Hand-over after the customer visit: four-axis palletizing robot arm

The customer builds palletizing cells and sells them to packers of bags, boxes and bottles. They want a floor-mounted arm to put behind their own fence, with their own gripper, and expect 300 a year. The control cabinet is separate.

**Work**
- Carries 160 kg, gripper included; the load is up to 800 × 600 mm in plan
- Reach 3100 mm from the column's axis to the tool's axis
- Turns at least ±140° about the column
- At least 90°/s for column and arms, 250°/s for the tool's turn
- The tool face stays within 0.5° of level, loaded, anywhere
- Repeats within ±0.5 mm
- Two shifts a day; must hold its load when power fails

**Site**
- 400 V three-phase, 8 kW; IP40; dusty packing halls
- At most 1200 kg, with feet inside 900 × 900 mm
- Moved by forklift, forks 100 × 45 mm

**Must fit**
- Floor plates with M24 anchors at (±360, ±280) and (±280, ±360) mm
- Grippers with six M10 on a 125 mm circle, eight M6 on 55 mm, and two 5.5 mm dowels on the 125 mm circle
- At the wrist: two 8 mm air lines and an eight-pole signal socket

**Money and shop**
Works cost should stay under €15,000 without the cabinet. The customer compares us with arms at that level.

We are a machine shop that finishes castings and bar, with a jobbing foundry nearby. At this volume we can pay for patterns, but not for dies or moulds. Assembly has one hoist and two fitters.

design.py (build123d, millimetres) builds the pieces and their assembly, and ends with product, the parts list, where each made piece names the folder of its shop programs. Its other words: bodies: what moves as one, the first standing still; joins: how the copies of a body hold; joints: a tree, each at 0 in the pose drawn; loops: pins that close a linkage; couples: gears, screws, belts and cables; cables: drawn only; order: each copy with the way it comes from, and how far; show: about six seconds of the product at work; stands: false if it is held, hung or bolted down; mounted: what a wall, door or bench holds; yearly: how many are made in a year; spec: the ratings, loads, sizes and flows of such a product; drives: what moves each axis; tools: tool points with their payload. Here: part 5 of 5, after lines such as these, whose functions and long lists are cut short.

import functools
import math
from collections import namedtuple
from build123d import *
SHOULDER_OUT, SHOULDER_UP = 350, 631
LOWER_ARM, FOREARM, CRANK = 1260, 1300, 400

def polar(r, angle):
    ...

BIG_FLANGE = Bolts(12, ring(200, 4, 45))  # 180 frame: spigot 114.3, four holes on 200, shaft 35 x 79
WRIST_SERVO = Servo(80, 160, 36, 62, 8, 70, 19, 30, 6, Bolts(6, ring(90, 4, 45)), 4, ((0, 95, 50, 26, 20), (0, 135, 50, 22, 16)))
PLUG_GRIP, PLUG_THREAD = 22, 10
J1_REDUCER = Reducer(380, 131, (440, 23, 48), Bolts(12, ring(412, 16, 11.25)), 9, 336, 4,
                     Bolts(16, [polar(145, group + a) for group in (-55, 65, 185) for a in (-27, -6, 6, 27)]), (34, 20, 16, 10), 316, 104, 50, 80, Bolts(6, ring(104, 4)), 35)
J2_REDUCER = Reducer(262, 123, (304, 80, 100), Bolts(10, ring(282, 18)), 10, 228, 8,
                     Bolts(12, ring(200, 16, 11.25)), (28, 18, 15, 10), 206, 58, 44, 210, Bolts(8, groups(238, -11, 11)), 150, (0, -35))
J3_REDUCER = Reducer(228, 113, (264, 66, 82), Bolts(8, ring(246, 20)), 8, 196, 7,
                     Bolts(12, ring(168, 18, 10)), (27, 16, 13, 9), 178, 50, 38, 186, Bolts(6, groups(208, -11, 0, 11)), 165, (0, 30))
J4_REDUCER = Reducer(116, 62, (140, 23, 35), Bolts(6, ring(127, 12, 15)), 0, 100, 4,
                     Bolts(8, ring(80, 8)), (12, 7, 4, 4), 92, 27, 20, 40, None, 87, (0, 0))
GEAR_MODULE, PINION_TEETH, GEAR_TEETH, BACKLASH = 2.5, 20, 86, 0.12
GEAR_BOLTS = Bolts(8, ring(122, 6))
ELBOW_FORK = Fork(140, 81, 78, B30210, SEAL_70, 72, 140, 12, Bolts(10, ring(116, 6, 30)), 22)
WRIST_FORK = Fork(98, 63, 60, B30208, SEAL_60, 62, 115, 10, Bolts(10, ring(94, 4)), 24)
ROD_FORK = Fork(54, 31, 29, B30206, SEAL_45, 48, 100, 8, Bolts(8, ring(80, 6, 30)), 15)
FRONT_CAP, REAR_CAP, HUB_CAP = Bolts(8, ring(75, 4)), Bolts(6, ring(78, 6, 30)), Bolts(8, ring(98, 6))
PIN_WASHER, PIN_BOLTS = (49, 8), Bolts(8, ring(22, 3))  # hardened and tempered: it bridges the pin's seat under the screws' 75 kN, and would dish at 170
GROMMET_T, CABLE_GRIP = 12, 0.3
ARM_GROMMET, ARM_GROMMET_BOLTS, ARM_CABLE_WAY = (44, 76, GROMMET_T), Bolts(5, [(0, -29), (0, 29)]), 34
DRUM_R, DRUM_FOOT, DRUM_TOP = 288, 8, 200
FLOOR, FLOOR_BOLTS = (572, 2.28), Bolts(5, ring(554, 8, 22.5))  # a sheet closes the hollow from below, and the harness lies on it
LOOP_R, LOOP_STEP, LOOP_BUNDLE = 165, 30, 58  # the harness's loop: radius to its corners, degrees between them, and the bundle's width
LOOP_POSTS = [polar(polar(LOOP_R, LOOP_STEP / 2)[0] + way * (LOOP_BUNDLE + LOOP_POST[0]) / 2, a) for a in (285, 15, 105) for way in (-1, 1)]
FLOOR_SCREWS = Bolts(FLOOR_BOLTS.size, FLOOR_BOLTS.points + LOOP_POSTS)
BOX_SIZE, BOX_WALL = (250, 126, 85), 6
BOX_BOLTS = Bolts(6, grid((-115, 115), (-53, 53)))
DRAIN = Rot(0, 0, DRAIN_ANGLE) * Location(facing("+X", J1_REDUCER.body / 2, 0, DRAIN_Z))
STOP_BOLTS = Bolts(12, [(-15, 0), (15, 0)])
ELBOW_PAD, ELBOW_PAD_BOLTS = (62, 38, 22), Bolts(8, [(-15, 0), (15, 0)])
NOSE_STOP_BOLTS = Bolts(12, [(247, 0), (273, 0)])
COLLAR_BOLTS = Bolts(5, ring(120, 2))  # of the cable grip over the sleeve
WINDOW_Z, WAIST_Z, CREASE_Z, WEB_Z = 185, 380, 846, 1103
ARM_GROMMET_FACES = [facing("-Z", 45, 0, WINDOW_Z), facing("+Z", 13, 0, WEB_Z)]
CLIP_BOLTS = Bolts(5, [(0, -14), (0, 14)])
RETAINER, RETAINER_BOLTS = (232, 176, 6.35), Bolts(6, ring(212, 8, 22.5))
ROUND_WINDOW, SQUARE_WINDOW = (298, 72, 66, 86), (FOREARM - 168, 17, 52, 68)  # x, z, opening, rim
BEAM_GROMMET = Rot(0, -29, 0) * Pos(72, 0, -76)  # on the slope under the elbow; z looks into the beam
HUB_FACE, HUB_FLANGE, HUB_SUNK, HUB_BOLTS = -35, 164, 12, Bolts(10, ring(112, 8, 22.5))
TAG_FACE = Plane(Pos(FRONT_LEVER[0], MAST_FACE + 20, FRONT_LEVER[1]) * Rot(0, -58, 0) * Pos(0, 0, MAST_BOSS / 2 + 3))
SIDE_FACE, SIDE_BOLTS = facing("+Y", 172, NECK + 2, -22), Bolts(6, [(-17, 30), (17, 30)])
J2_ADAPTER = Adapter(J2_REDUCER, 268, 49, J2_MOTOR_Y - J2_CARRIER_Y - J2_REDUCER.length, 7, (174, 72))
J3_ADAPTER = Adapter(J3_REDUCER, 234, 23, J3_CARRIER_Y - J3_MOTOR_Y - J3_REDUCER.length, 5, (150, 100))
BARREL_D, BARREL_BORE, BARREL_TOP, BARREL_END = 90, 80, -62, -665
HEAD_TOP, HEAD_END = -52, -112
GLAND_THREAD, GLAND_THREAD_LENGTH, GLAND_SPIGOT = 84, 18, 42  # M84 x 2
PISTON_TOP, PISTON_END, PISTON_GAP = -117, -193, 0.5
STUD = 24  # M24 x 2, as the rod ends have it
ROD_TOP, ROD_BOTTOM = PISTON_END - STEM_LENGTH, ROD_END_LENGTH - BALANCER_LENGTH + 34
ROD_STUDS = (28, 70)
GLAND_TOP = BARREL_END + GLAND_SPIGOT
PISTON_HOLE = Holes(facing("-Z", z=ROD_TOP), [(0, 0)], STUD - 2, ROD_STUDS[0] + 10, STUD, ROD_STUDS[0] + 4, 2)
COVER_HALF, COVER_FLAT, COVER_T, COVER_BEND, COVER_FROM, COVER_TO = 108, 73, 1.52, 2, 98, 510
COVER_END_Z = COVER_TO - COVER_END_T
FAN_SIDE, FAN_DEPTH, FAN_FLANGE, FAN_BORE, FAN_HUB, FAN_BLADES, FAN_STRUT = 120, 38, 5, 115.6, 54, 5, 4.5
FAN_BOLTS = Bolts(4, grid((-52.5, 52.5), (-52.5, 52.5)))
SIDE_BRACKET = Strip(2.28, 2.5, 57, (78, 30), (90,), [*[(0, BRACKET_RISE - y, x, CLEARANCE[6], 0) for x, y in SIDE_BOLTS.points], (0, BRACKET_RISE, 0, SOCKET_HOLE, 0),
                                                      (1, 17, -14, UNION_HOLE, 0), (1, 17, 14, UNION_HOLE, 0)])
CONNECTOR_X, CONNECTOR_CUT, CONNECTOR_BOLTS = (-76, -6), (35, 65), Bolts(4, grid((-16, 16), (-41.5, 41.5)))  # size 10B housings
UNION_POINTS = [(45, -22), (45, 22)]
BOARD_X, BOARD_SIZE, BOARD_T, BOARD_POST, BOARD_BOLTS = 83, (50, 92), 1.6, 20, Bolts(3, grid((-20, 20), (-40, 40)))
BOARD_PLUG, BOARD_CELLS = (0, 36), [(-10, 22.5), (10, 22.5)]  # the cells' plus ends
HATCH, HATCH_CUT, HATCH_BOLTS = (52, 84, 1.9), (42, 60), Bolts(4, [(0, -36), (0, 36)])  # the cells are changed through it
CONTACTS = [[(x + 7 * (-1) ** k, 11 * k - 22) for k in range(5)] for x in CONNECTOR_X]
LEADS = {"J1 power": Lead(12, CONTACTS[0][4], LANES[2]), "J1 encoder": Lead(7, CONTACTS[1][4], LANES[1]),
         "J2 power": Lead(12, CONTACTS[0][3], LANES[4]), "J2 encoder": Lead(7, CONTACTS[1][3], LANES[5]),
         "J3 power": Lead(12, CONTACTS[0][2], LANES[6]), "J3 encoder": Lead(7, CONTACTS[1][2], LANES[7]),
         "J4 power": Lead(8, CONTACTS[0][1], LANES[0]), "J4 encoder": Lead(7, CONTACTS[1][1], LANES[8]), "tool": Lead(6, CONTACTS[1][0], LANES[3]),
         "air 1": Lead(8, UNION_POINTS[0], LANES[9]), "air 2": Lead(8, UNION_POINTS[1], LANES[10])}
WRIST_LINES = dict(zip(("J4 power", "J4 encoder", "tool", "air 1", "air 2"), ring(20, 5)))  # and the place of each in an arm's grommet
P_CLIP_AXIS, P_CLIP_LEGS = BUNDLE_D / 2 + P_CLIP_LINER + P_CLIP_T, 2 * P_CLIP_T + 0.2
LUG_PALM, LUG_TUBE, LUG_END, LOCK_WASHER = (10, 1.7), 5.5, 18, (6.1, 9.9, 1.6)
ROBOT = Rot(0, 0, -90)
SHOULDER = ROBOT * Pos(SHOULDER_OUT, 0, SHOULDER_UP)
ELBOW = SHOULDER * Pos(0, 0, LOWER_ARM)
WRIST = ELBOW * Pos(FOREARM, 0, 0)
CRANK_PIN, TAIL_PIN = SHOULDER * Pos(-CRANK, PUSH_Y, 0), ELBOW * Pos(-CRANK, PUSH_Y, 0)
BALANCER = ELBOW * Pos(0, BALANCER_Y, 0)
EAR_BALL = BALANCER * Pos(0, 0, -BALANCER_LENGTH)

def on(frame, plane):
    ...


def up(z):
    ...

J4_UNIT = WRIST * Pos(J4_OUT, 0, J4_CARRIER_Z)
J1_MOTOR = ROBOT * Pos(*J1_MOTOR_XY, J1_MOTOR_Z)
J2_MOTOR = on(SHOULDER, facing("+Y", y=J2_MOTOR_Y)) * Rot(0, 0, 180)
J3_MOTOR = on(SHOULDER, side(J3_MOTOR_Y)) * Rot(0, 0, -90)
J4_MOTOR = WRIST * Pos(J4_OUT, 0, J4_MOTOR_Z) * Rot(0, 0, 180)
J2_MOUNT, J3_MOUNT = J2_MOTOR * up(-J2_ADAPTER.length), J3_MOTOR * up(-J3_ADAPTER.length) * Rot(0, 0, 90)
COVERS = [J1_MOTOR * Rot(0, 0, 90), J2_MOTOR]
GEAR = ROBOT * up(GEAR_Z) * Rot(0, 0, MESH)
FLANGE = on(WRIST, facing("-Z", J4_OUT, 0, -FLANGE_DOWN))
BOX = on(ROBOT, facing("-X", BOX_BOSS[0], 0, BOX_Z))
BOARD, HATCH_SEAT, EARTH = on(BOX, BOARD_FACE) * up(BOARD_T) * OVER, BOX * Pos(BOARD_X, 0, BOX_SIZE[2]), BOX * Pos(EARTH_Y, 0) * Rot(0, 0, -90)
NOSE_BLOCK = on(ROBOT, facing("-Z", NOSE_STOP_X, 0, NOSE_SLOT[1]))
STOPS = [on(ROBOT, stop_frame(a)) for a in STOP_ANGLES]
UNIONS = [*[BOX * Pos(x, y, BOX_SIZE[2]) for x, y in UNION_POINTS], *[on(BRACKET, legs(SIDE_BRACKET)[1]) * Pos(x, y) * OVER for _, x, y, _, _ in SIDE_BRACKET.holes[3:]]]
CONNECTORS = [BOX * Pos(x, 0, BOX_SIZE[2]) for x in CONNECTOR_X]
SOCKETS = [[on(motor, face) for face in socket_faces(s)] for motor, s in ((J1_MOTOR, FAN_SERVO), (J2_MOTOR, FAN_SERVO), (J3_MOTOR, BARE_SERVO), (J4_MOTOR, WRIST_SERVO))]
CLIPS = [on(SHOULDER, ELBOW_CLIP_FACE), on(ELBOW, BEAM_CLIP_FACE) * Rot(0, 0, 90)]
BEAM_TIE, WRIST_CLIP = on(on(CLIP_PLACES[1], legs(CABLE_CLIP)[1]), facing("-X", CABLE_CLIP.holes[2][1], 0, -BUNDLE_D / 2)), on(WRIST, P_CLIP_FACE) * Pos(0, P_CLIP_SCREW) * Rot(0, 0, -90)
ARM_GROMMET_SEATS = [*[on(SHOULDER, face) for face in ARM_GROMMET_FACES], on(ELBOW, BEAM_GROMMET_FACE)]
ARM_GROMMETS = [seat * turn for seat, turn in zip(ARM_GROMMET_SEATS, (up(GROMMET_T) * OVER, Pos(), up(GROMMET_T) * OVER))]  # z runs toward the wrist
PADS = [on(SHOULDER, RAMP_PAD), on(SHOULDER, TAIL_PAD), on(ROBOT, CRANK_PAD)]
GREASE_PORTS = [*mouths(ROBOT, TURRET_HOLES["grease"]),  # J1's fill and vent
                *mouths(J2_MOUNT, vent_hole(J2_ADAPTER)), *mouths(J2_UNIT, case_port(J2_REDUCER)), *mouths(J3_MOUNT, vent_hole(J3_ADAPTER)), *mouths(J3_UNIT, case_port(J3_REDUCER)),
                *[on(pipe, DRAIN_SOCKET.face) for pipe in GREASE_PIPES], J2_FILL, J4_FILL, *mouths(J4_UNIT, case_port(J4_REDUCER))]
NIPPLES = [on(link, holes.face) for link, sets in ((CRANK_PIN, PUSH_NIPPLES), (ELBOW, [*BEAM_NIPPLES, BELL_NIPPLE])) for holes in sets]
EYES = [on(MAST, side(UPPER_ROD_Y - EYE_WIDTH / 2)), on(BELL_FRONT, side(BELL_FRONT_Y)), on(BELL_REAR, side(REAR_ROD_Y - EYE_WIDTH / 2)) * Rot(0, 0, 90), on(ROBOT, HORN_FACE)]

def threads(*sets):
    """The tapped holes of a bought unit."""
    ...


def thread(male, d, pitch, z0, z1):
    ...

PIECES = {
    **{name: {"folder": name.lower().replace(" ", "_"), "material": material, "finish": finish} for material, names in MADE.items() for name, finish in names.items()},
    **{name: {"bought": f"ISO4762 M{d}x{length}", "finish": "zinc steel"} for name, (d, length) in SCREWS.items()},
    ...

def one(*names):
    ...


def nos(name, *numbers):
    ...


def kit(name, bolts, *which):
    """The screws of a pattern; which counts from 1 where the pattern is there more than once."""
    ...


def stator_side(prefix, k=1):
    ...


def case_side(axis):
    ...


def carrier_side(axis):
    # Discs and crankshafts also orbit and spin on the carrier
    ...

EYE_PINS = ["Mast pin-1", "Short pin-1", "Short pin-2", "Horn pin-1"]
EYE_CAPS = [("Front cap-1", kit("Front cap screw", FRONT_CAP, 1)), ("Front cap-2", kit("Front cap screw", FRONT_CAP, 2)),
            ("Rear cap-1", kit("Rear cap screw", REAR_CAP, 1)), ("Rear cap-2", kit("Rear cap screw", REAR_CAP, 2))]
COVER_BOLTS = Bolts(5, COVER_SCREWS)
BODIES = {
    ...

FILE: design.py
    "balancer rod": [*one("Piston", "Felt ring", "Piston screw", "Piston rod", "Lower rod end", "Lower lock nut"), *nos("Piston seal", 1, 2), *nos("Guide ring", 1, 2)],
    "centre gear": [*one("Centre gear", "J1 input gear"), *kit("Gear screw", GEAR_BOLTS)],
    "J1 rotor": one("Fan servo rotor", "J1 pinion", "J1 tip screw"),
    "J2 rotor": ["Fan servo rotor-2", *one("J2 input gear", "J2 tip screw")],
    "J3 rotor": one("Bare servo rotor", "J3 input gear", "J3 tip screw"),
    "J4 rotor": one("Wrist servo rotor", "J4 input gear", "J4 tip screw"),
    "J1 fan": ["Fan rotor-1"],
    "J2 fan": ["Fan rotor-2"],
}

PRESSED = {
    "Turret-1": ["Sleeve seal-1", "Input seal-1", "Eye seal-4", "Ear pin-1", *nos("Rod cup", 11, 12)], "J2 adapter-1": ["Input seal-2"], "J3 adapter-1": ["Input seal-3"],
    "Base-1": ["Dowel-3"], "J3 reducer case-1": nos("Dowel", 1, 2), "J4 reducer case-1": ["J4 input seal-1"],
    "Forearm-1": [*nos("Elbow cup", 1, 2), *nos("Elbow seal", 1, 2), *nos("Wrist cup", 1, 2), *nos("Wrist seal", 1, 2)],
    "Push rod-1": [*nos("Rod cup", 1, 2, 3, 4), *nos("Push rod seal", 1, 2, 3, 4)],
    "Mast eye-1": ["Eye seal-1", *nos("Rod cup", 5, 6)], "Top eye-1": ["Eye seal-3", *nos("Rod cup", 9, 10)],
    "Bell crank-1": ["Eye seal-2", "Bell crank seal-1", *nos("Rod cup", 7, 8), *nos("Wrist cup", 3, 4)],
    "Support hub-1": ["Support bearing inner ring-1"], "Balancer gland-1": ["Rod seal-1", "Rod wiper-1", *nos("Rod bush", 1, 2)], "Piston-1": nos("Piston seal", 1, 2), "Tool flange-1": ["Wrist drum-1"],
    "Bell trunnion-1": ["Wrist cone-3"], **{pin: [f"Rod cone-{2 * k + 3}"] for k, pin in enumerate(EYE_PINS, 1)},
}
WELDED = {"Upper rod-1": one("Mast eye", "Pin eye"), "Rear rod-1": ["Top eye-1", "Pin eye-2"], "Balancer barrel-1": one("Balancer head", "Gauge boss"),
          **{f"Cover end-{k}": nos("Cover half", 2 * k - 1, 2 * k) for k in (1, 2)}, "Cover half-1": ["Cover half-2"], "Cover half-3": ["Cover half-4"]}
GLUED = {"Nose stop-1": nos("Nose pad", 1, 2), "Connector box-1": ["Base grommet-1"], "Balancer barrel-1": ["Balancer gland-1"], "Piston rod-1": ["Piston-1"],
         **{f"Shoulder stop-{k}": [f"Shoulder pad-{k}"] for k in (1, 2)}, **{f"Pad plate-{k}": [f"Elbow pad-{k}"] for k in (1, 2, 3)}}
CLAMPED = {"Cable tie-1": ["Cable clip-2"]}

# ---------------------------------------------------------------- joints
LEFT, RIGHT, AHEAD, BEHIND, ABOVE, BELOW = [1, 0, 0], [-1, 0, 0], [0, -1, 0], [0, 1, 0], [0, 0, 1], [0, 0, -1]


def at(frame, x=0, y=0, z=0):
    return [round(v, 3) for v in (frame * Pos(x, y, z)).position]


def way(frame, x=0, y=0, z=1):
    return [round(v, 4) for v in ((frame * Pos(x, y, z)).position - frame.position).normalized()]


def hinge(name, parent, child, frame, axis=LEFT, **more):
    return {"name": name, "type": "hinge", "on": parent, "moves": child, "at": at(frame), "axis": axis, **more}


def geared(rotor, axis, reducer, sign=1):
    return {"follows": rotor, "drive": axis, "ratio": sign * reducer.ratio, "between": [f"{axis} input gear-1", f"{axis} crankshaft-1"], "unit": True}


def drive(axis, servo, k, rated, peak, speed):
    return {"joint": axis, "by": [f"{servo} servo stator-{k}", f"{servo} servo rotor-{k}"], "rated": rated, "peak": peak, "speed": speed, "brake": True}


# J3 sets the forearm's angle to the floor, whatever J2 does. The controller keeps the two arms 65 to 155 degrees apart, so J2 and J3
# don't reach all their ends together; that coupled limit stands as the elbow's range
JOINTS = [
    hinge("J1", "base", "turret", ROBOT, ABOVE, range=[-158, 158]),
    hinge("J2", "turret", "lower arm", SHOULDER, range=[-40, 84]),
    hinge("J3", "turret", "crank", SHOULDER, range=[-25, 65], after={"J2": 40}),
    hinge("elbow", "lower arm", "forearm", ELBOW, range=[-65, 25]),
    hinge("crank pin", "crank", "push rod", CRANK_PIN),
    hinge("bell crank pivot", "lower arm", "bell crank", ELBOW),
    hinge("horn pivot", "turret", "rear rod", EYES[3]),
    hinge("wrist pivot", "forearm", "wrist", WRIST),
    hinge("upper rod pivot", "bell crank", "upper rod", EYES[1]),
    hinge("J4", "wrist", "flange", J4_UNIT, ABOVE, range=[-360, 360]),
    hinge("balancer eye", "lower arm", "balancer barrel", BALANCER),  # a ball, which also lets the barrel tilt a little
    {"name": "balancer stroke", "type": "slide", "on": "balancer barrel", "moves": "balancer rod", "at": at(BALANCER, z=GLAND_TOP), "axis": BELOW, "range": [PISTON_TOP - HEAD_END, ROD_TOP - GLAND_TOP]},
    hinge("centre gear", "turret", "centre gear", GEAR, ABOVE),
    hinge("J1 rotor", "turret", "J1 rotor", J1_MOTOR, ABOVE),
    hinge("J2 rotor", "turret", "J2 rotor", J2_MOTOR),
    hinge("J3 rotor", "turret", "J3 rotor", J3_MOTOR),
    hinge("J4 rotor", "wrist", "J4 rotor", J4_MOTOR, ABOVE),
    hinge("J1 fan", "turret", "J1 fan", J1_MOTOR * up(COVER_END_Z), ABOVE),
    hinge("J2 fan", "turret", "J2 fan", J2_MOTOR * up(COVER_END_Z)),
]


# ---------------------------------------------------------------- order of assembly
def put(copies, side=None, travel=150):
    return {"put": [copies] if isinstance(copies, str) else copies, **({"from": side, "travel": travel} if side else {})}


def stack(copies, side, travel=150):
    """One after the other, from the same side."""
    return [put(c, side, travel) for c in copies]


def group(name, steps, side, travel):
    return [{"group": name, "steps": steps}, put("@" + name, side, travel)]


def back(side):
    return [-v for v in side]


def reducer_unit(axis):
    return case_side(axis) + carrier_side(axis)


def motor(axis, prefix, k, frame, gear, screws, travel=260):
    """The gear goes on the shaft, and then the motor into its seat."""
    out = way(frame)
    steps = [put([*stator_side(prefix, k), f"{prefix} servo rotor-{k}"]), *stack([gear, f"{axis} tip screw-1"], back(out))]
    return [*group(f"{axis} motor", steps, out, travel), put(screws, out, 60)]


def cover(k):
    out, across = way(COVERS[k - 1]), way(COVERS[k - 1], 1, 0, 0)
    sideways = way(COVERS[k - 1], 0, 1, 0)
    steps = [put(f"Cover end-{k}"), put(f"Cover half-{2 * k - 1}", across, 200), put(f"Cover half-{2 * k}", back(across), 200),
             put([f"Fan frame-{k}", f"Fan rotor-{k}"], back(out), 450), put(kit("Fan screw", FAN_BOLTS, k), out, 60), put(kit("Fan nut", FAN_BOLTS, k), back(out), 450)]
    return [*group(f"cover {k}", steps, out, 450), put(kit("Cover screw", COVER_BOLTS, 2 * k - 1), across, 30), put(kit("Cover screw", COVER_BOLTS, 2 * k), back(across), 30),
            *stack(one("Cable plate") * (k == 2) + [f"Eye bolt-{2 * k - 1}"], sideways, 40), put(f"Eye bolt-{2 * k}", back(sideways), 40), put(f"Fan plug-{k}", way(SOCKETS[k - 1][2]), 20)]


def fork_bearings(size, seal, first):
    """Into the inner link, from both sides, before it goes into its fork."""
    return [step for k, side in enumerate((LEFT, RIGHT), first) for step in (put(nos(f"{size} cup", k) + nos(f"{size} cone", k), side, 60), put(f"{seal}-{k}", side, 40))]


def trunnions(names, screw, fork, first):
    """Each with its shim on its journal."""
    return [step for k, name, side in zip((first, first + 1), names, (LEFT, RIGHT))
            for step in (*group(name.lower(), [put(name), put(f"Shim {fork.bearing.bore}-{k}", back(side), 30)], side, 150), put(kit(screw, fork.bolts, k), side, 50))]


def pin_clamped(k):
    out = way(EYES[k - 1])
    return [put(EYE_PINS[k - 1], out, 60), put(f"Pin washer-{k}", back(out), 30), put(kit("Pin screw", PIN_BOLTS, k), back(out), 30)]


def eye_filled(k):
    """As in a wheel's hub: the inner bearing behind its seal, and the outer cup. The cone is later drawn onto its pin by a tube and the pin's own thread."""
    out = way(EYES[k - 1])
    return [*stack([[f"Rod cup-{2 * k + 3}", f"Rod cone-{2 * k + 3}"], f"Eye seal-{k}"], back(out), 40), put(f"Rod cup-{2 * k + 4}", out, 40)]


def eye_closed(k):
    """Over the pin: spacer and outer cone, the washer that clamps them, and the cap."""
    cap, screws = EYE_CAPS[k - 1]
    parts = [*[[name] for name in (f"Cone spacer-{k}", f"Rod cone-{2 * k + 4}", f"End washer-{k}", f"Cone screw-{k}", cap)], screws]
    if k < 4:
        return stack(parts, way(EYES[k - 1]), 60)
    return [{"put": p, "path": [[45, 0, 0], [0, 250, 0]]} for p in parts]  # the horn's come in from behind, beside the push rod


def buffer(k):
    steps = [put(f"Shoulder stop-{k}"), put(f"Shoulder pad-{k}", way(STOPS[k - 1], 0, 1, 0), 30)]
    return [*group(f"shoulder buffer {k}", steps, RIGHT, 60), put(kit("Shoulder stop screw", STOP_BOLTS, k), RIGHT, 70)]


def elbow_buffer(k):
    out = way(PADS[k - 1])
    return [*group(f"elbow buffer {k}", [put(f"Pad plate-{k}"), put(f"Elbow pad-{k}", out, 30)], out, 40), put(kit("Pad screw", ELBOW_PAD_BOLTS, k), out, 40)]


def plugged(*ports, travel=30):
    return [step for k in ports for step in stack([f"Sealing ring-{k}", f"Grease plug-{k}"], way(GREASE_PORTS[k - 1]), travel)]


def nipples(*which):
    return [put(f"Grease nipple-{k}", way(NIPPLES[k - 1]), 15) for k in which]


def arm_grommet(k):
    return stack([f"Arm grommet-{k}", kit("Arm grommet screw", ARM_GROMMET_BOLTS, k)], way(ARM_GROMMET_SEATS[k - 1]), 30)


def adapter_steps(axis, k, o_ring, mount, a):
    out = way(mount)
    steps = [put(f"{axis} adapter-1"), put(f"Input seal-{k}", out, 30), put(o_ring, back(out), 30), *plugged(2 * k - 1)]
    return [*group(f"{axis} adapter", steps, out, 60), put(kit(f"{axis} adapter screw", a.reducer.end), out, 80), *plugged(2 * k)]


ORDER = [
    put("Base-1"),
    *stack(["Dowel-3", "Zero plate-1", "Zero plate screw-1"], AHEAD, 60),
    *group("J1 reducer", [put(reducer_unit("J1") + one("J1 input gear") + nos("J1 input bearing", 1, 2)), *stack(["Centre gear-1", kit("Gear screw", GEAR_BOLTS)], ABOVE, 50),
                          *group("sleeve", [put("Cable sleeve-1"), put("O-ring 75-1", ABOVE, 200)], BELOW, 220), put(kit("Sleeve screw", J1_REDUCER.end), BELOW, 30)], ABOVE, 200),
    put(kit("J1 case screw", J1_REDUCER.bolts), ABOVE, 60), put("Drain pipe-1", way(ROBOT * DRAIN), 120), *plugged(7),
    *stack([nos("Base stop", 1, 2), nos("Post screw", 1, 2)], ABOVE, 80),
    *group("turret", [put("Turret-1"), *stack(["Sleeve seal-1", "O-ring 248-1"], BELOW, 70), put("Input seal-1", ABOVE, 40), *eye_filled(4),
                      *group("nose buffer", [put("Nose stop-1"), put("Nose pad-1", way(NOSE_BLOCK, 0, 1, 0), 30), put("Nose pad-2", way(NOSE_BLOCK, 0, -1, 0), 30)], BELOW, 40),
                      put(kit("Nose stop screw", NOSE_STOP_BOLTS), BELOW, 70), *buffer(1), *buffer(2), *elbow_buffer(3), put("Ear pin-1", LEFT, 60), *stack(["Pin washer-6", kit("Pin screw", PIN_BOLTS, 6)], RIGHT, 30)], ABOVE, 200),
    put(kit("J1 carrier screw", J1_REDUCER.out), ABOVE, 90), *plugged(1, 2),
    *[{"put": [name], "path": [[0, 0, 30], [-60, 0, 0], [0, 0, 150]]} for name in one("Turret grommet", "Grommet ring")], put(kit("Grommet screw", COLLAR_BOLTS), ABOVE, 30),
    *motor("J1", "Fan", 1, J1_MOTOR, "J1 pinion-1", kit("Motor screw", BIG_FLANGE, 1)),
    *cover(1),
    *group("J3 reducer", [put(reducer_unit("J3")), put(nos("Dowel", 1, 2), LEFT, 90)], RIGHT, 120), put(kit("J3 case screw", J3_REDUCER.bolts), RIGHT, 120),
    {"group": "crank", "steps": [put("Crank-1"), *group("push rod", [put("Push rod-1"), *nipples(1, 2), *fork_bearings("Rod", "Push rod seal", 1), *fork_bearings("Rod", "Push rod seal", 3)], ABOVE, 150),
                                 *trunnions(nos("Rod trunnion", 1, 2), "Trunnion screw", ROD_FORK, 1)]},
    {"put": ["@crank"], "path": [[10, 0, 0], [0, 0, 450]]}, put(kit("J3 carrier screw", J3_REDUCER.out), LEFT, 60),
    {"group": "lower arm", "steps": [put("Lower arm-1"), *group("support", [put("Support hub-1"), put(one("Support bearing outer ring", "Support bearing inner ring"), RIGHT, 60)], RIGHT, 100),
                                     *stack(["Bearing retainer-1", kit("Retainer screw", RETAINER_BOLTS)], RIGHT, 40), *elbow_buffer(1), *elbow_buffer(2),
                                     *stack(["Cable clip-1", kit("Clip screw", CLIP_BOLTS, 1)], ABOVE, 40), *arm_grommet(1), *arm_grommet(2)]},
    {"put": ["@lower arm"], "path": [[2, 0, 0], [0, -60, 0], [0, 0, 500]]},
    *stack([reducer_unit("J2"), kit("J2 case screw", J2_REDUCER.bolts)], LEFT, 130),
    put("Washer ring-1", RIGHT, 20), put(kit("J2 carrier screw", J2_REDUCER.out), RIGHT, 75),
    put(kit("Hub screw", HUB_BOLTS), LEFT, 105), put("Drain pipe-2", LEFT, 135), *plugged(8, 9, travel=80),
    *adapter_steps("J2", 2, "O-ring 205-1", J2_MOUNT, J2_ADAPTER), *motor("J2", "Fan", 2, J2_MOTOR, "J2 input gear-1", kit("Motor screw", BIG_FLANGE, 2)), *cover(2),
    *adapter_steps("J3", 3, "O-ring 181-1", J3_MOUNT, J3_ADAPTER), *motor("J3", "Bare", 1, J3_MOTOR, "J3 input gear-1", kit("Motor screw", BIG_FLANGE, 3)),
    *[put([f"Power plug-{k}", f"Small plug-{k}"], way(m, 1, 0, 0), 20) for k, m in enumerate((J1_MOTOR, J2_MOTOR, J3_MOTOR), 1)],
    *group("forearm", [put("Forearm-1"), *fork_bearings("Elbow", "Elbow seal", 1), *fork_bearings("Wrist", "Wrist seal", 1), *nipples(3, 4), *arm_grommet(3),
                       *stack(["Cable clip-2", kit("Clip screw", CLIP_BOLTS, 2)], way(CLIPS[1]), 40), {"put": ["Cable tie-1"], "in_place": "tied"}], ABOVE, 250),
    *trunnions(one("Balancer trunnion", "Bell trunnion"), "Elbow screw", ELBOW_FORK, 1),
    *trunnions(nos("Rod trunnion", 3, 4), "Trunnion screw", ROD_FORK, 3),
    *group("wrist", [put("Wrist-1"), *group("J4 reducer", [put(reducer_unit("J4")), put("J4 input seal-1", ABOVE, 20), *plugged(10, 11)], BELOW, 60), put(kit("J4 case screw", J4_REDUCER.bolts), BELOW, 60),
                     *group("flange", [put("Tool flange-1"), put("Wrist drum-1", ABOVE, 40)], BELOW, 80), put(kit("Flange screw", J4_REDUCER.out), BELOW, 40),
                     *motor("J4", "Wrist", 1, J4_MOTOR, "J4 input gear-1", kit("J4 motor screw", WRIST_SERVO.bolts), 300), put(["Small plug-4", "Wrist power plug-1"], way(J4_MOTOR, 1, 0, 0), 20), *pin_clamped(1),
                     *stack(["Mast tag-1", kit("Clip screw", CLIP_BOLTS, 3)], way(on(WRIST, TAG_FACE)), 30), *stack([one("P-clip band", "P-clip liner"), "Clip screw-7"], way(WRIST_CLIP), 30),
                     *group("side bracket", [put("Side bracket-1"), put("Tool socket-1", LEFT, 30), put("Socket nut-1", RIGHT, 30), put(nos("Air union", 3, 4), ABOVE, 30), put(nos("Union nut", 3, 4), BELOW, 20)], LEFT, 40),
                     put(kit("Bracket screw", SIDE_BOLTS), LEFT, 40)], AHEAD, 200),
    *trunnions(nos("Wrist trunnion", 1, 2), "Wrist screw", WRIST_FORK, 1),
    *group("upper rod", [put("Upper rod-1"), put("Mast eye-1", AHEAD, 20), put("Pin eye-1", BEHIND, 20), *eye_filled(1), *pin_clamped(2)], RIGHT, 100), *eye_closed(1),
    *group("bell crank", [put("Bell crank-1"), put("Bell crank seal-1", LEFT, 20), *nipples(5), *eye_filled(2), *pin_clamped(3)], RIGHT, 120),
    *stack([["Wrist cup-3", "Wrist cone-3"], "Bearing spacer-1", ["Wrist cup-4", "Wrist cone-4"], "Pin washer-5", kit("Pin screw", PIN_BOLTS, 5), "Hub cap-1", kit("Hub cap screw", HUB_CAP)], RIGHT, 100), *eye_closed(2),
    *group("rear rod", [put("Rear rod-1"), put("Top eye-1", ABOVE, 20), put("Pin eye-2", BELOW, 20), *eye_filled(3), *pin_clamped(4)], RIGHT, 100), *eye_closed(3), *eye_closed(4),
    *group("balancer", [put("Balancer barrel-1"), put("Balancer head-1", ABOVE, 70), put("Gauge boss-1", BEHIND, 20),
                        *group("piston", [put("Piston rod-1"), put("Piston-1", ABOVE, 60), put("Piston screw-1", AHEAD, 20), *stack(nos("Piston seal", 2, 1), ABOVE, 60),
                                          {"put": ["Felt ring-1", *nos("Guide ring", 1, 2)], "in_place": "wound"}], BELOW, 600),
                        *group("gland", [put("Balancer gland-1"), *stack(["Rod bush-1", "Rod seal-1", "O-ring 75-2"], ABOVE, 50), *stack(["Rod bush-2", "Rod wiper-1"], BELOW, 50)], BELOW, 400),
                        put("Charging gauge-1", BEHIND, 30), put("Breather-1", ABOVE, 20), *stack(["Lower lock nut-1", one("Lower rod end", "Lower ball")], BELOW, 100),
                        *group("upper end", [put(one("Upper rod end", "Upper ball")), put("Upper lock nut-1", BELOW, 60)], ABOVE, 60)], LEFT, 60),
    *stack([nos("End washer", 5, 6), nos("End screw", 1, 2)], LEFT, 40),
    *stack(one("Earth lug", "Earth washer", "Earth screw"), BEHIND, 30),
    *group("connector box", [put("Connector box-1"), *stack(["Battery board-1", kit("Board screw", BOARD_BOLTS)], AHEAD, 100),
                             *stack([one("Power connector", "Signal connector"), kit("Connector screw", CONNECTOR_BOLTS, 1, 2), nos("Air union", 1, 2)], BEHIND, 90), *stack([nos("Union nut", 1, 2), "Base grommet-1"], AHEAD, 100)], BEHIND, 60),
    *stack([kit("Box screw", BOX_BOLTS), "Battery hatch-1", kit("Hatch screw", HATCH_BOLTS)], BEHIND, 120),
    *group("floor", [put("Base floor-1"), put(nos("Loop post", *range(1, len(LOOP_POSTS) + 1)), ABOVE, 20), put(kit("Floor screw", FLOOR_SCREWS)[len(FLOOR_BOLTS.points):], BELOW, 30)], BELOW, 100),
    put(kit("Floor screw", FLOOR_BOLTS), BELOW, 30),  # the robot stands on a trestle until its floor is on
]

PIECES["Balancer barrel"]["threads"] = [thread(False, GLAND_THREAD, 2, BARREL_END, BARREL_END + GLAND_THREAD_LENGTH + 2)]
PIECES["Balancer gland"]["threads"] = [thread(True, GLAND_THREAD, 2, BARREL_END + 4, BARREL_END + GLAND_THREAD_LENGTH)]
PIECES["Piston"]["threads"] = threads(PISTON_HOLE)
PIECES["Piston rod"]["threads"] = [thread(True, STUD, 2, ROD_TOP + 4, ROD_TOP + ROD_STUDS[0]), thread(True, STUD, 2, ROD_BOTTOM - ROD_STUDS[1], ROD_BOTTOM - 4)]


# ---------------------------------------------------------------- cables
BEND_RADIUS = 3.5  # in diameters

# In the base the eleven lines are laid up loosely in one braided sleeve, which lies on the floor and can roll between the posts.
# Like a flexible shaft, it then shares J1's twist over the 1.4 m from the fan-out to the turret's grommet: 115 degrees a metre.
BASE_LOOP = [(-200, -60), *[polar(LOOP_R, a) for a in range(240, 481, LOOP_STEP)], (-136, 100), (-136, 44), (-92, 0), (0, 0)]
LOOP_Z = DRUM_FOOT + max(lead.lane[0] + lead.d / 2 for lead in LEADS.values())
ELBOW_BOW = [(ARM_GROMMET_FACES[1].origin.X, WEB_Z + 69), (180, WEB_Z), (180, WEB_Z + 101)]  # 345 long between its grommets; with the arms wide open it needs 335
WRIST_BOW, DRAWN_IN = 110, 0.68  # its height over the tie; and the share of their spread that the lines keep in tie and clip


def cable(d, finish, *corners):
    """Through corners (body, point); every bend is rounded."""
    points = [Vector(*p) for _, p in corners]
    ways = [(b - a).normalized() for a, b in zip(points, points[1:])]
    stations = [(corners[0][0], points[0], ways[0])]
    for (body, _), point, before, after in zip(corners[1:], points[1:], ways, ways[1:]):
        setback = BEND_RADIUS * d * math.tan(math.radians(before.get_angle(after)) / 2)
        stations += [(body, point - before * setback, before), (body, point + after * setback, after)] if setback > 2 else [(body, point, after)]
    stations.append((corners[-1][0], points[-1], ways[-1]))
    return {"d": d, "finish": finish, "through": [[body, [round(v, 1) for v in p], [round(v, 3) for v in w]] for body, p, w in stations]}


def run(body, frame, *points):
    return [(body, at(frame, *p)) for p in points]


def beside(corners, gap):
    """The corners of a line that runs gap to the right of another; the first and the last of corners only give its headings."""
    normals = [Vector(b[1] - a[1], a[0] - b[0]).normalized() for a, b in zip(corners, corners[1:])]
    return [tuple(Vector(*p) + (m + n) * gap / (1 + m.dot(n)))[:2] for p, m, n in zip(corners[1:], normals, normals[1:])]


def harness(name, top, *corners):
    """From the connector box, in a loop round the base's floor, up J1's sleeve to the height top, and on through corners."""
    d, start, (x, y) = LEADS[name]
    low, air = LOOP_Z - x, start in UNION_POINTS
    floor = [(BASE_LOOP[0][0], start[0] - 20), *beside(BASE_LOOP, -y), (x, y)]
    return cable(d, "black plastic" if air else "black rubber", *run("base", BOX, (*start, BOX_SIZE[2] - (18 if air else 12)), (*start, -82)),
                 *run("base", ROBOT, *[(*p, low) for p in floor]), *run("turret", ROBOT, (x, y, top)), *corners)


def into_plug(body, socket, straight):
    return run(body, socket, (0, 0, PLUG_GRIP + straight), (0, 0, PLUG_GRIP))


def to_wrist(name, *corners):
    """Past the shoulder's axis, through the lower arm's two grommets, in a bow to the forearm's, out of its left window, and in a bow from the tie to the wrist's clip."""
    u, v = WRIST_LINES[name]
    p, q, (window_x, window_z) = DRAWN_IN * u, DRAWN_IN * v, SQUARE_WINDOW[:2]
    entry = [(point.X, LOWER_ARM + point.Z) for point in ((BEAM_GROMMET * up(z)).position for z in (-GROMMET_T - 30, 0))]
    bow = [(x, v, z) for x, z in beside([(ELBOW_BOW[0][0], WEB_Z), *ELBOW_BOW, *entry], u)]
    return harness(name, 342 - u, *run("turret", ROBOT, (230, 20 + v, 345 - u)), *run("turret", SHOULDER, (u - 45, 25 + v, -110)),
                   *run("lower arm", ARM_GROMMETS[0], (u, v, -50), (u, v, 70)), *run("lower arm", ARM_GROMMETS[1], (u, v, -80)), *run("lower arm", SHOULDER, *bow[:2]),
                   *run("forearm", SHOULDER, *bow[2:]), *run("forearm", ARM_GROMMETS[2], (u, v, 92 - u)), *run("forearm", ELBOW, (300, v, 55 - u), (window_x - 4 + p, q - 10, window_z - 5 - q)),
                   *run("forearm", BEAM_TIE, (p, q, -54 - q), (p, q, WRIST_BOW + p)), *run("wrist", WRIST_CLIP * up(P_CLIP_AXIS), (-q, -90, p), (-q, 35, p)), *corners)


def fan_lead(frame, socket):
    """Down inside the cover, and in a slack bow from its mouth to the motor's fan socket; unplugged, it comes off with the cover."""
    corners = [(FAN_SIDE / 2, -16, COVER_END_Z - 20), (98, -16, COVER_END_Z - 20), (98, -16, COVER_FROM - 10), (165, 0, COVER_FROM - 10)]
    return cable(3, "black rubber", *run("turret", frame, *corners), *into_plug("turret", socket, 39))


# The controller's cabinet is left out. It supplies, through the two connectors at the back of the base:
#   400 V three-phase, 9 kVA, to four servo drives. J1 and J2 (5.5 kW, 13 A, 36 A peak) and J3 (4.4 kW, 10 A, 26 A peak) each have a
#     4 x 2.5 + 4 x 0.5 mm2 cable, J4 (1 kW, 2.6 A, 8 A peak) a 4 x 1 + 2 x 0.5 mm2 one; all run from the power connector to the motor's keyed plug.
#   24 V, 6 A, to the four spring-applied brakes (1.2 A each, J4 0.4 A), each from its drive's brake output, and to the two fans (0.3 A each),
#     on the thin cores of the motor cables, two of which go on inside the motor to its fan socket; and 2 A to the tool socket, with six I/O lines.
#     In the box those thin cores cross over to the signal connector in one sleeve.
#   5 V, 0.2 A an axis, to the absolute encoders; their cables also carry the motors' thermal sensors back to the drives.
#   3.6 V from the battery board's two lithium cells, spliced behind the signal connector to a pair of each encoder's cable, keeps the encoders counting while the mains is off.
#   Contacts: the power connector's 12 are the motors' phases. The signal connector's 75 take brakes (8), fans (4), tool (8), encoders and thermal sensors (24) and screens (4).
#   Air at 0.5 to 0.7 MPa, in two 8 mm tubes, from the box's unions to those on the wrist.
#   Earth: 4 mm2 from the power connector to a screw of its own in the base, on a spot left bare; each motor has an earth core in its cable.
# Each rail has its breaker or fuse in the cabinet. The robot works behind a fence, as its links can't be guarded.
# The stop buttons of cabinet and pendant open the drives' two safe-torque-off channels and two brake contactors in series; the arm carries none.
# So does the cabinet's safety-rated monitor of position and speed, before J1, J2, J3 or the angle between the arms can overrun its range.
CABLES = [
    harness("J1 power", 348, *run("turret", ROBOT, (180, 90, 340)), *into_plug("turret", SOCKETS[0][0], 92)),
    harness("J1 encoder", 328, *run("turret", ROBOT, (130, 144, 335)), *into_plug("turret", SOCKETS[0][1], 52)),
    harness("J2 power", 360, *run("turret", ROBOT, (78, 4, 460), (78, 4, 601)), *into_plug("turret", SOCKETS[1][0], 128)),
    harness("J2 encoder", 380, *run("turret", ROBOT, (64, -2, 470), (64, -2, 655)), *into_plug("turret", SOCKETS[1][1], 152)),
    harness("J3 power", 345, *run("turret", ROBOT, (236, -100, 400), (236, -255, 400), (SHOULDER_OUT, -330, 482), (SHOULDER_OUT, -450, 482)), *into_plug("turret", SOCKETS[2][0], 72)),
    harness("J3 encoder", 330, *run("turret", ROBOT, (254, -100, 422), (254, -245, 422), (SHOULDER_OUT + 24, -320, 496), (SHOULDER_OUT + 24, -660, 500)),
            *into_plug("turret", SOCKETS[2][1], 45)),
    to_wrist("J4 power", *into_plug("wrist", SOCKETS[3][0], 50)),
    to_wrist("J4 encoder", *into_plug("wrist", SOCKETS[3][1], 50)),
    to_wrist("tool", *run("wrist", WRIST, (SIDE_FACE.origin.X, 22, 70)), *run("wrist", on(WRIST, SIDE_FACE), (0, 0, -55), (0, 0, SIDE_BRACKET.t - 15))),
    *[to_wrist(name, *run("wrist", UNIONS[2 + k], (0, 0, 60 + 10 * k), (0, 0, 16))) for k, name in enumerate(("air 1", "air 2"))],
    fan_lead(J1_MOTOR, SOCKETS[0][2]), fan_lead(J2_MOTOR, SOCKETS[1][2]),
    cable(3, "red plastic", *run("base", BOARD, (*BOARD_PLUG, 0), (*BOARD_PLUG, -26)), *run("base", CONNECTORS[1], (0, 30, -56), (0, 28, -12))),
    cable(8, "grey plastic", *run("base", CONNECTORS[0], (-8, -26, -12), (-8, -26, -56)), *run("base", CONNECTORS[1], (-8, -26, -56), (-8, -26, -12))),
    cable(4, "green and yellow plastic", *run("base", EARTH, (LUG_END, 0, LUG_TUBE / 2), (40, 0, LUG_TUBE / 2), (40, 0, 42)), *run("base", BOX, (-30, -40, 42), (*CONTACTS[0][0], 42), (*CONTACTS[0][0], BOX_SIZE[2] - 12))),
]

product = {
    "name": "Four-axis palletizing robot, 160 kg, 3100 mm",
    "yearly": 300,
    "pieces": PIECES,
    "bodies": BODIES,
    "joins": [[a, b, how] for how, table in (("press", PRESSED), ("weld", WELDED), ("glue", GLUED), ("clamp", CLAMPED)) for a, others in table.items() for b in others],
    "joints": JOINTS,
    "loops": [{"between": ["push rod", "forearm"], "at": at(TAIL_PIN), "axis": LEFT}, {"between": ["rear rod", "bell crank"], "at": at(EYES[2]), "axis": LEFT},
              {"between": ["upper rod", "wrist"], "at": at(EYES[0]), "axis": LEFT}, {"between": ["balancer rod", "turret"], "at": at(EAR_BALL), "axis": LEFT, "type": "ball"}],
    "couples": [geared("centre gear", "J1", J1_REDUCER, -1), {"follows": "J1 rotor", "drive": "centre gear", "ratio": -GEAR_TEETH / PINION_TEETH, "between": ["J1 pinion-1", "Centre gear-1"]},
                geared("J2 rotor", "J2", J2_REDUCER), geared("J3 rotor", "J3", J3_REDUCER), geared("J4 rotor", "J4", J4_REDUCER)],
    # At rest, with the payload, J2 holds 4900 N m at most, of which the balancer takes 3900. J3 holds 2790 with the forearm level; its mean over a cycle, which sets the reducer's life, is 2290.
    "drives": [drive("J1", "Fan", 1, 3140, 7840, 120), drive("J2", "Fan", 2, 4000, 10000, 120), drive("J3", "Bare", 1, 2400, 6000, 108), drive("J4", "Wrist", 1, 200, 500, 288)],
    "tools": [{"on": "Tool flange-1", "at": at(FLANGE), "payload_kg": 160}],
    "cables": CABLES,
    "order": ORDER,
    "show": [{"move": {"J1": -50, "J2": 55, "J3": 50, "J4": 50}, "seconds": 1.3},
             {"move": {"J2": 10, "J3": 5}, "seconds": 1},
             {"move": {"J1": 115, "J2": 20, "J3": -5, "J4": -205}, "seconds": 1.6},
             {"move": {"J2": 45, "J3": 25}, "seconds": 0.8},
             {"move": {"J1": 0, "J2": 0, "J3": 0, "J4": 0}, "seconds": 1.4}],
    "stands": False,
    "mounted": ["Base-1"],
    "spec": {"grams": 1085000, "volts": 400, "watts": 8000, "ip": 40, "loads": [{"on": "Tool flange-1", "newtons": 1570, "way": BELOW, "at": at(FLANGE)}, {"in": "Balancer barrel-1", "bar": 56}]},
}
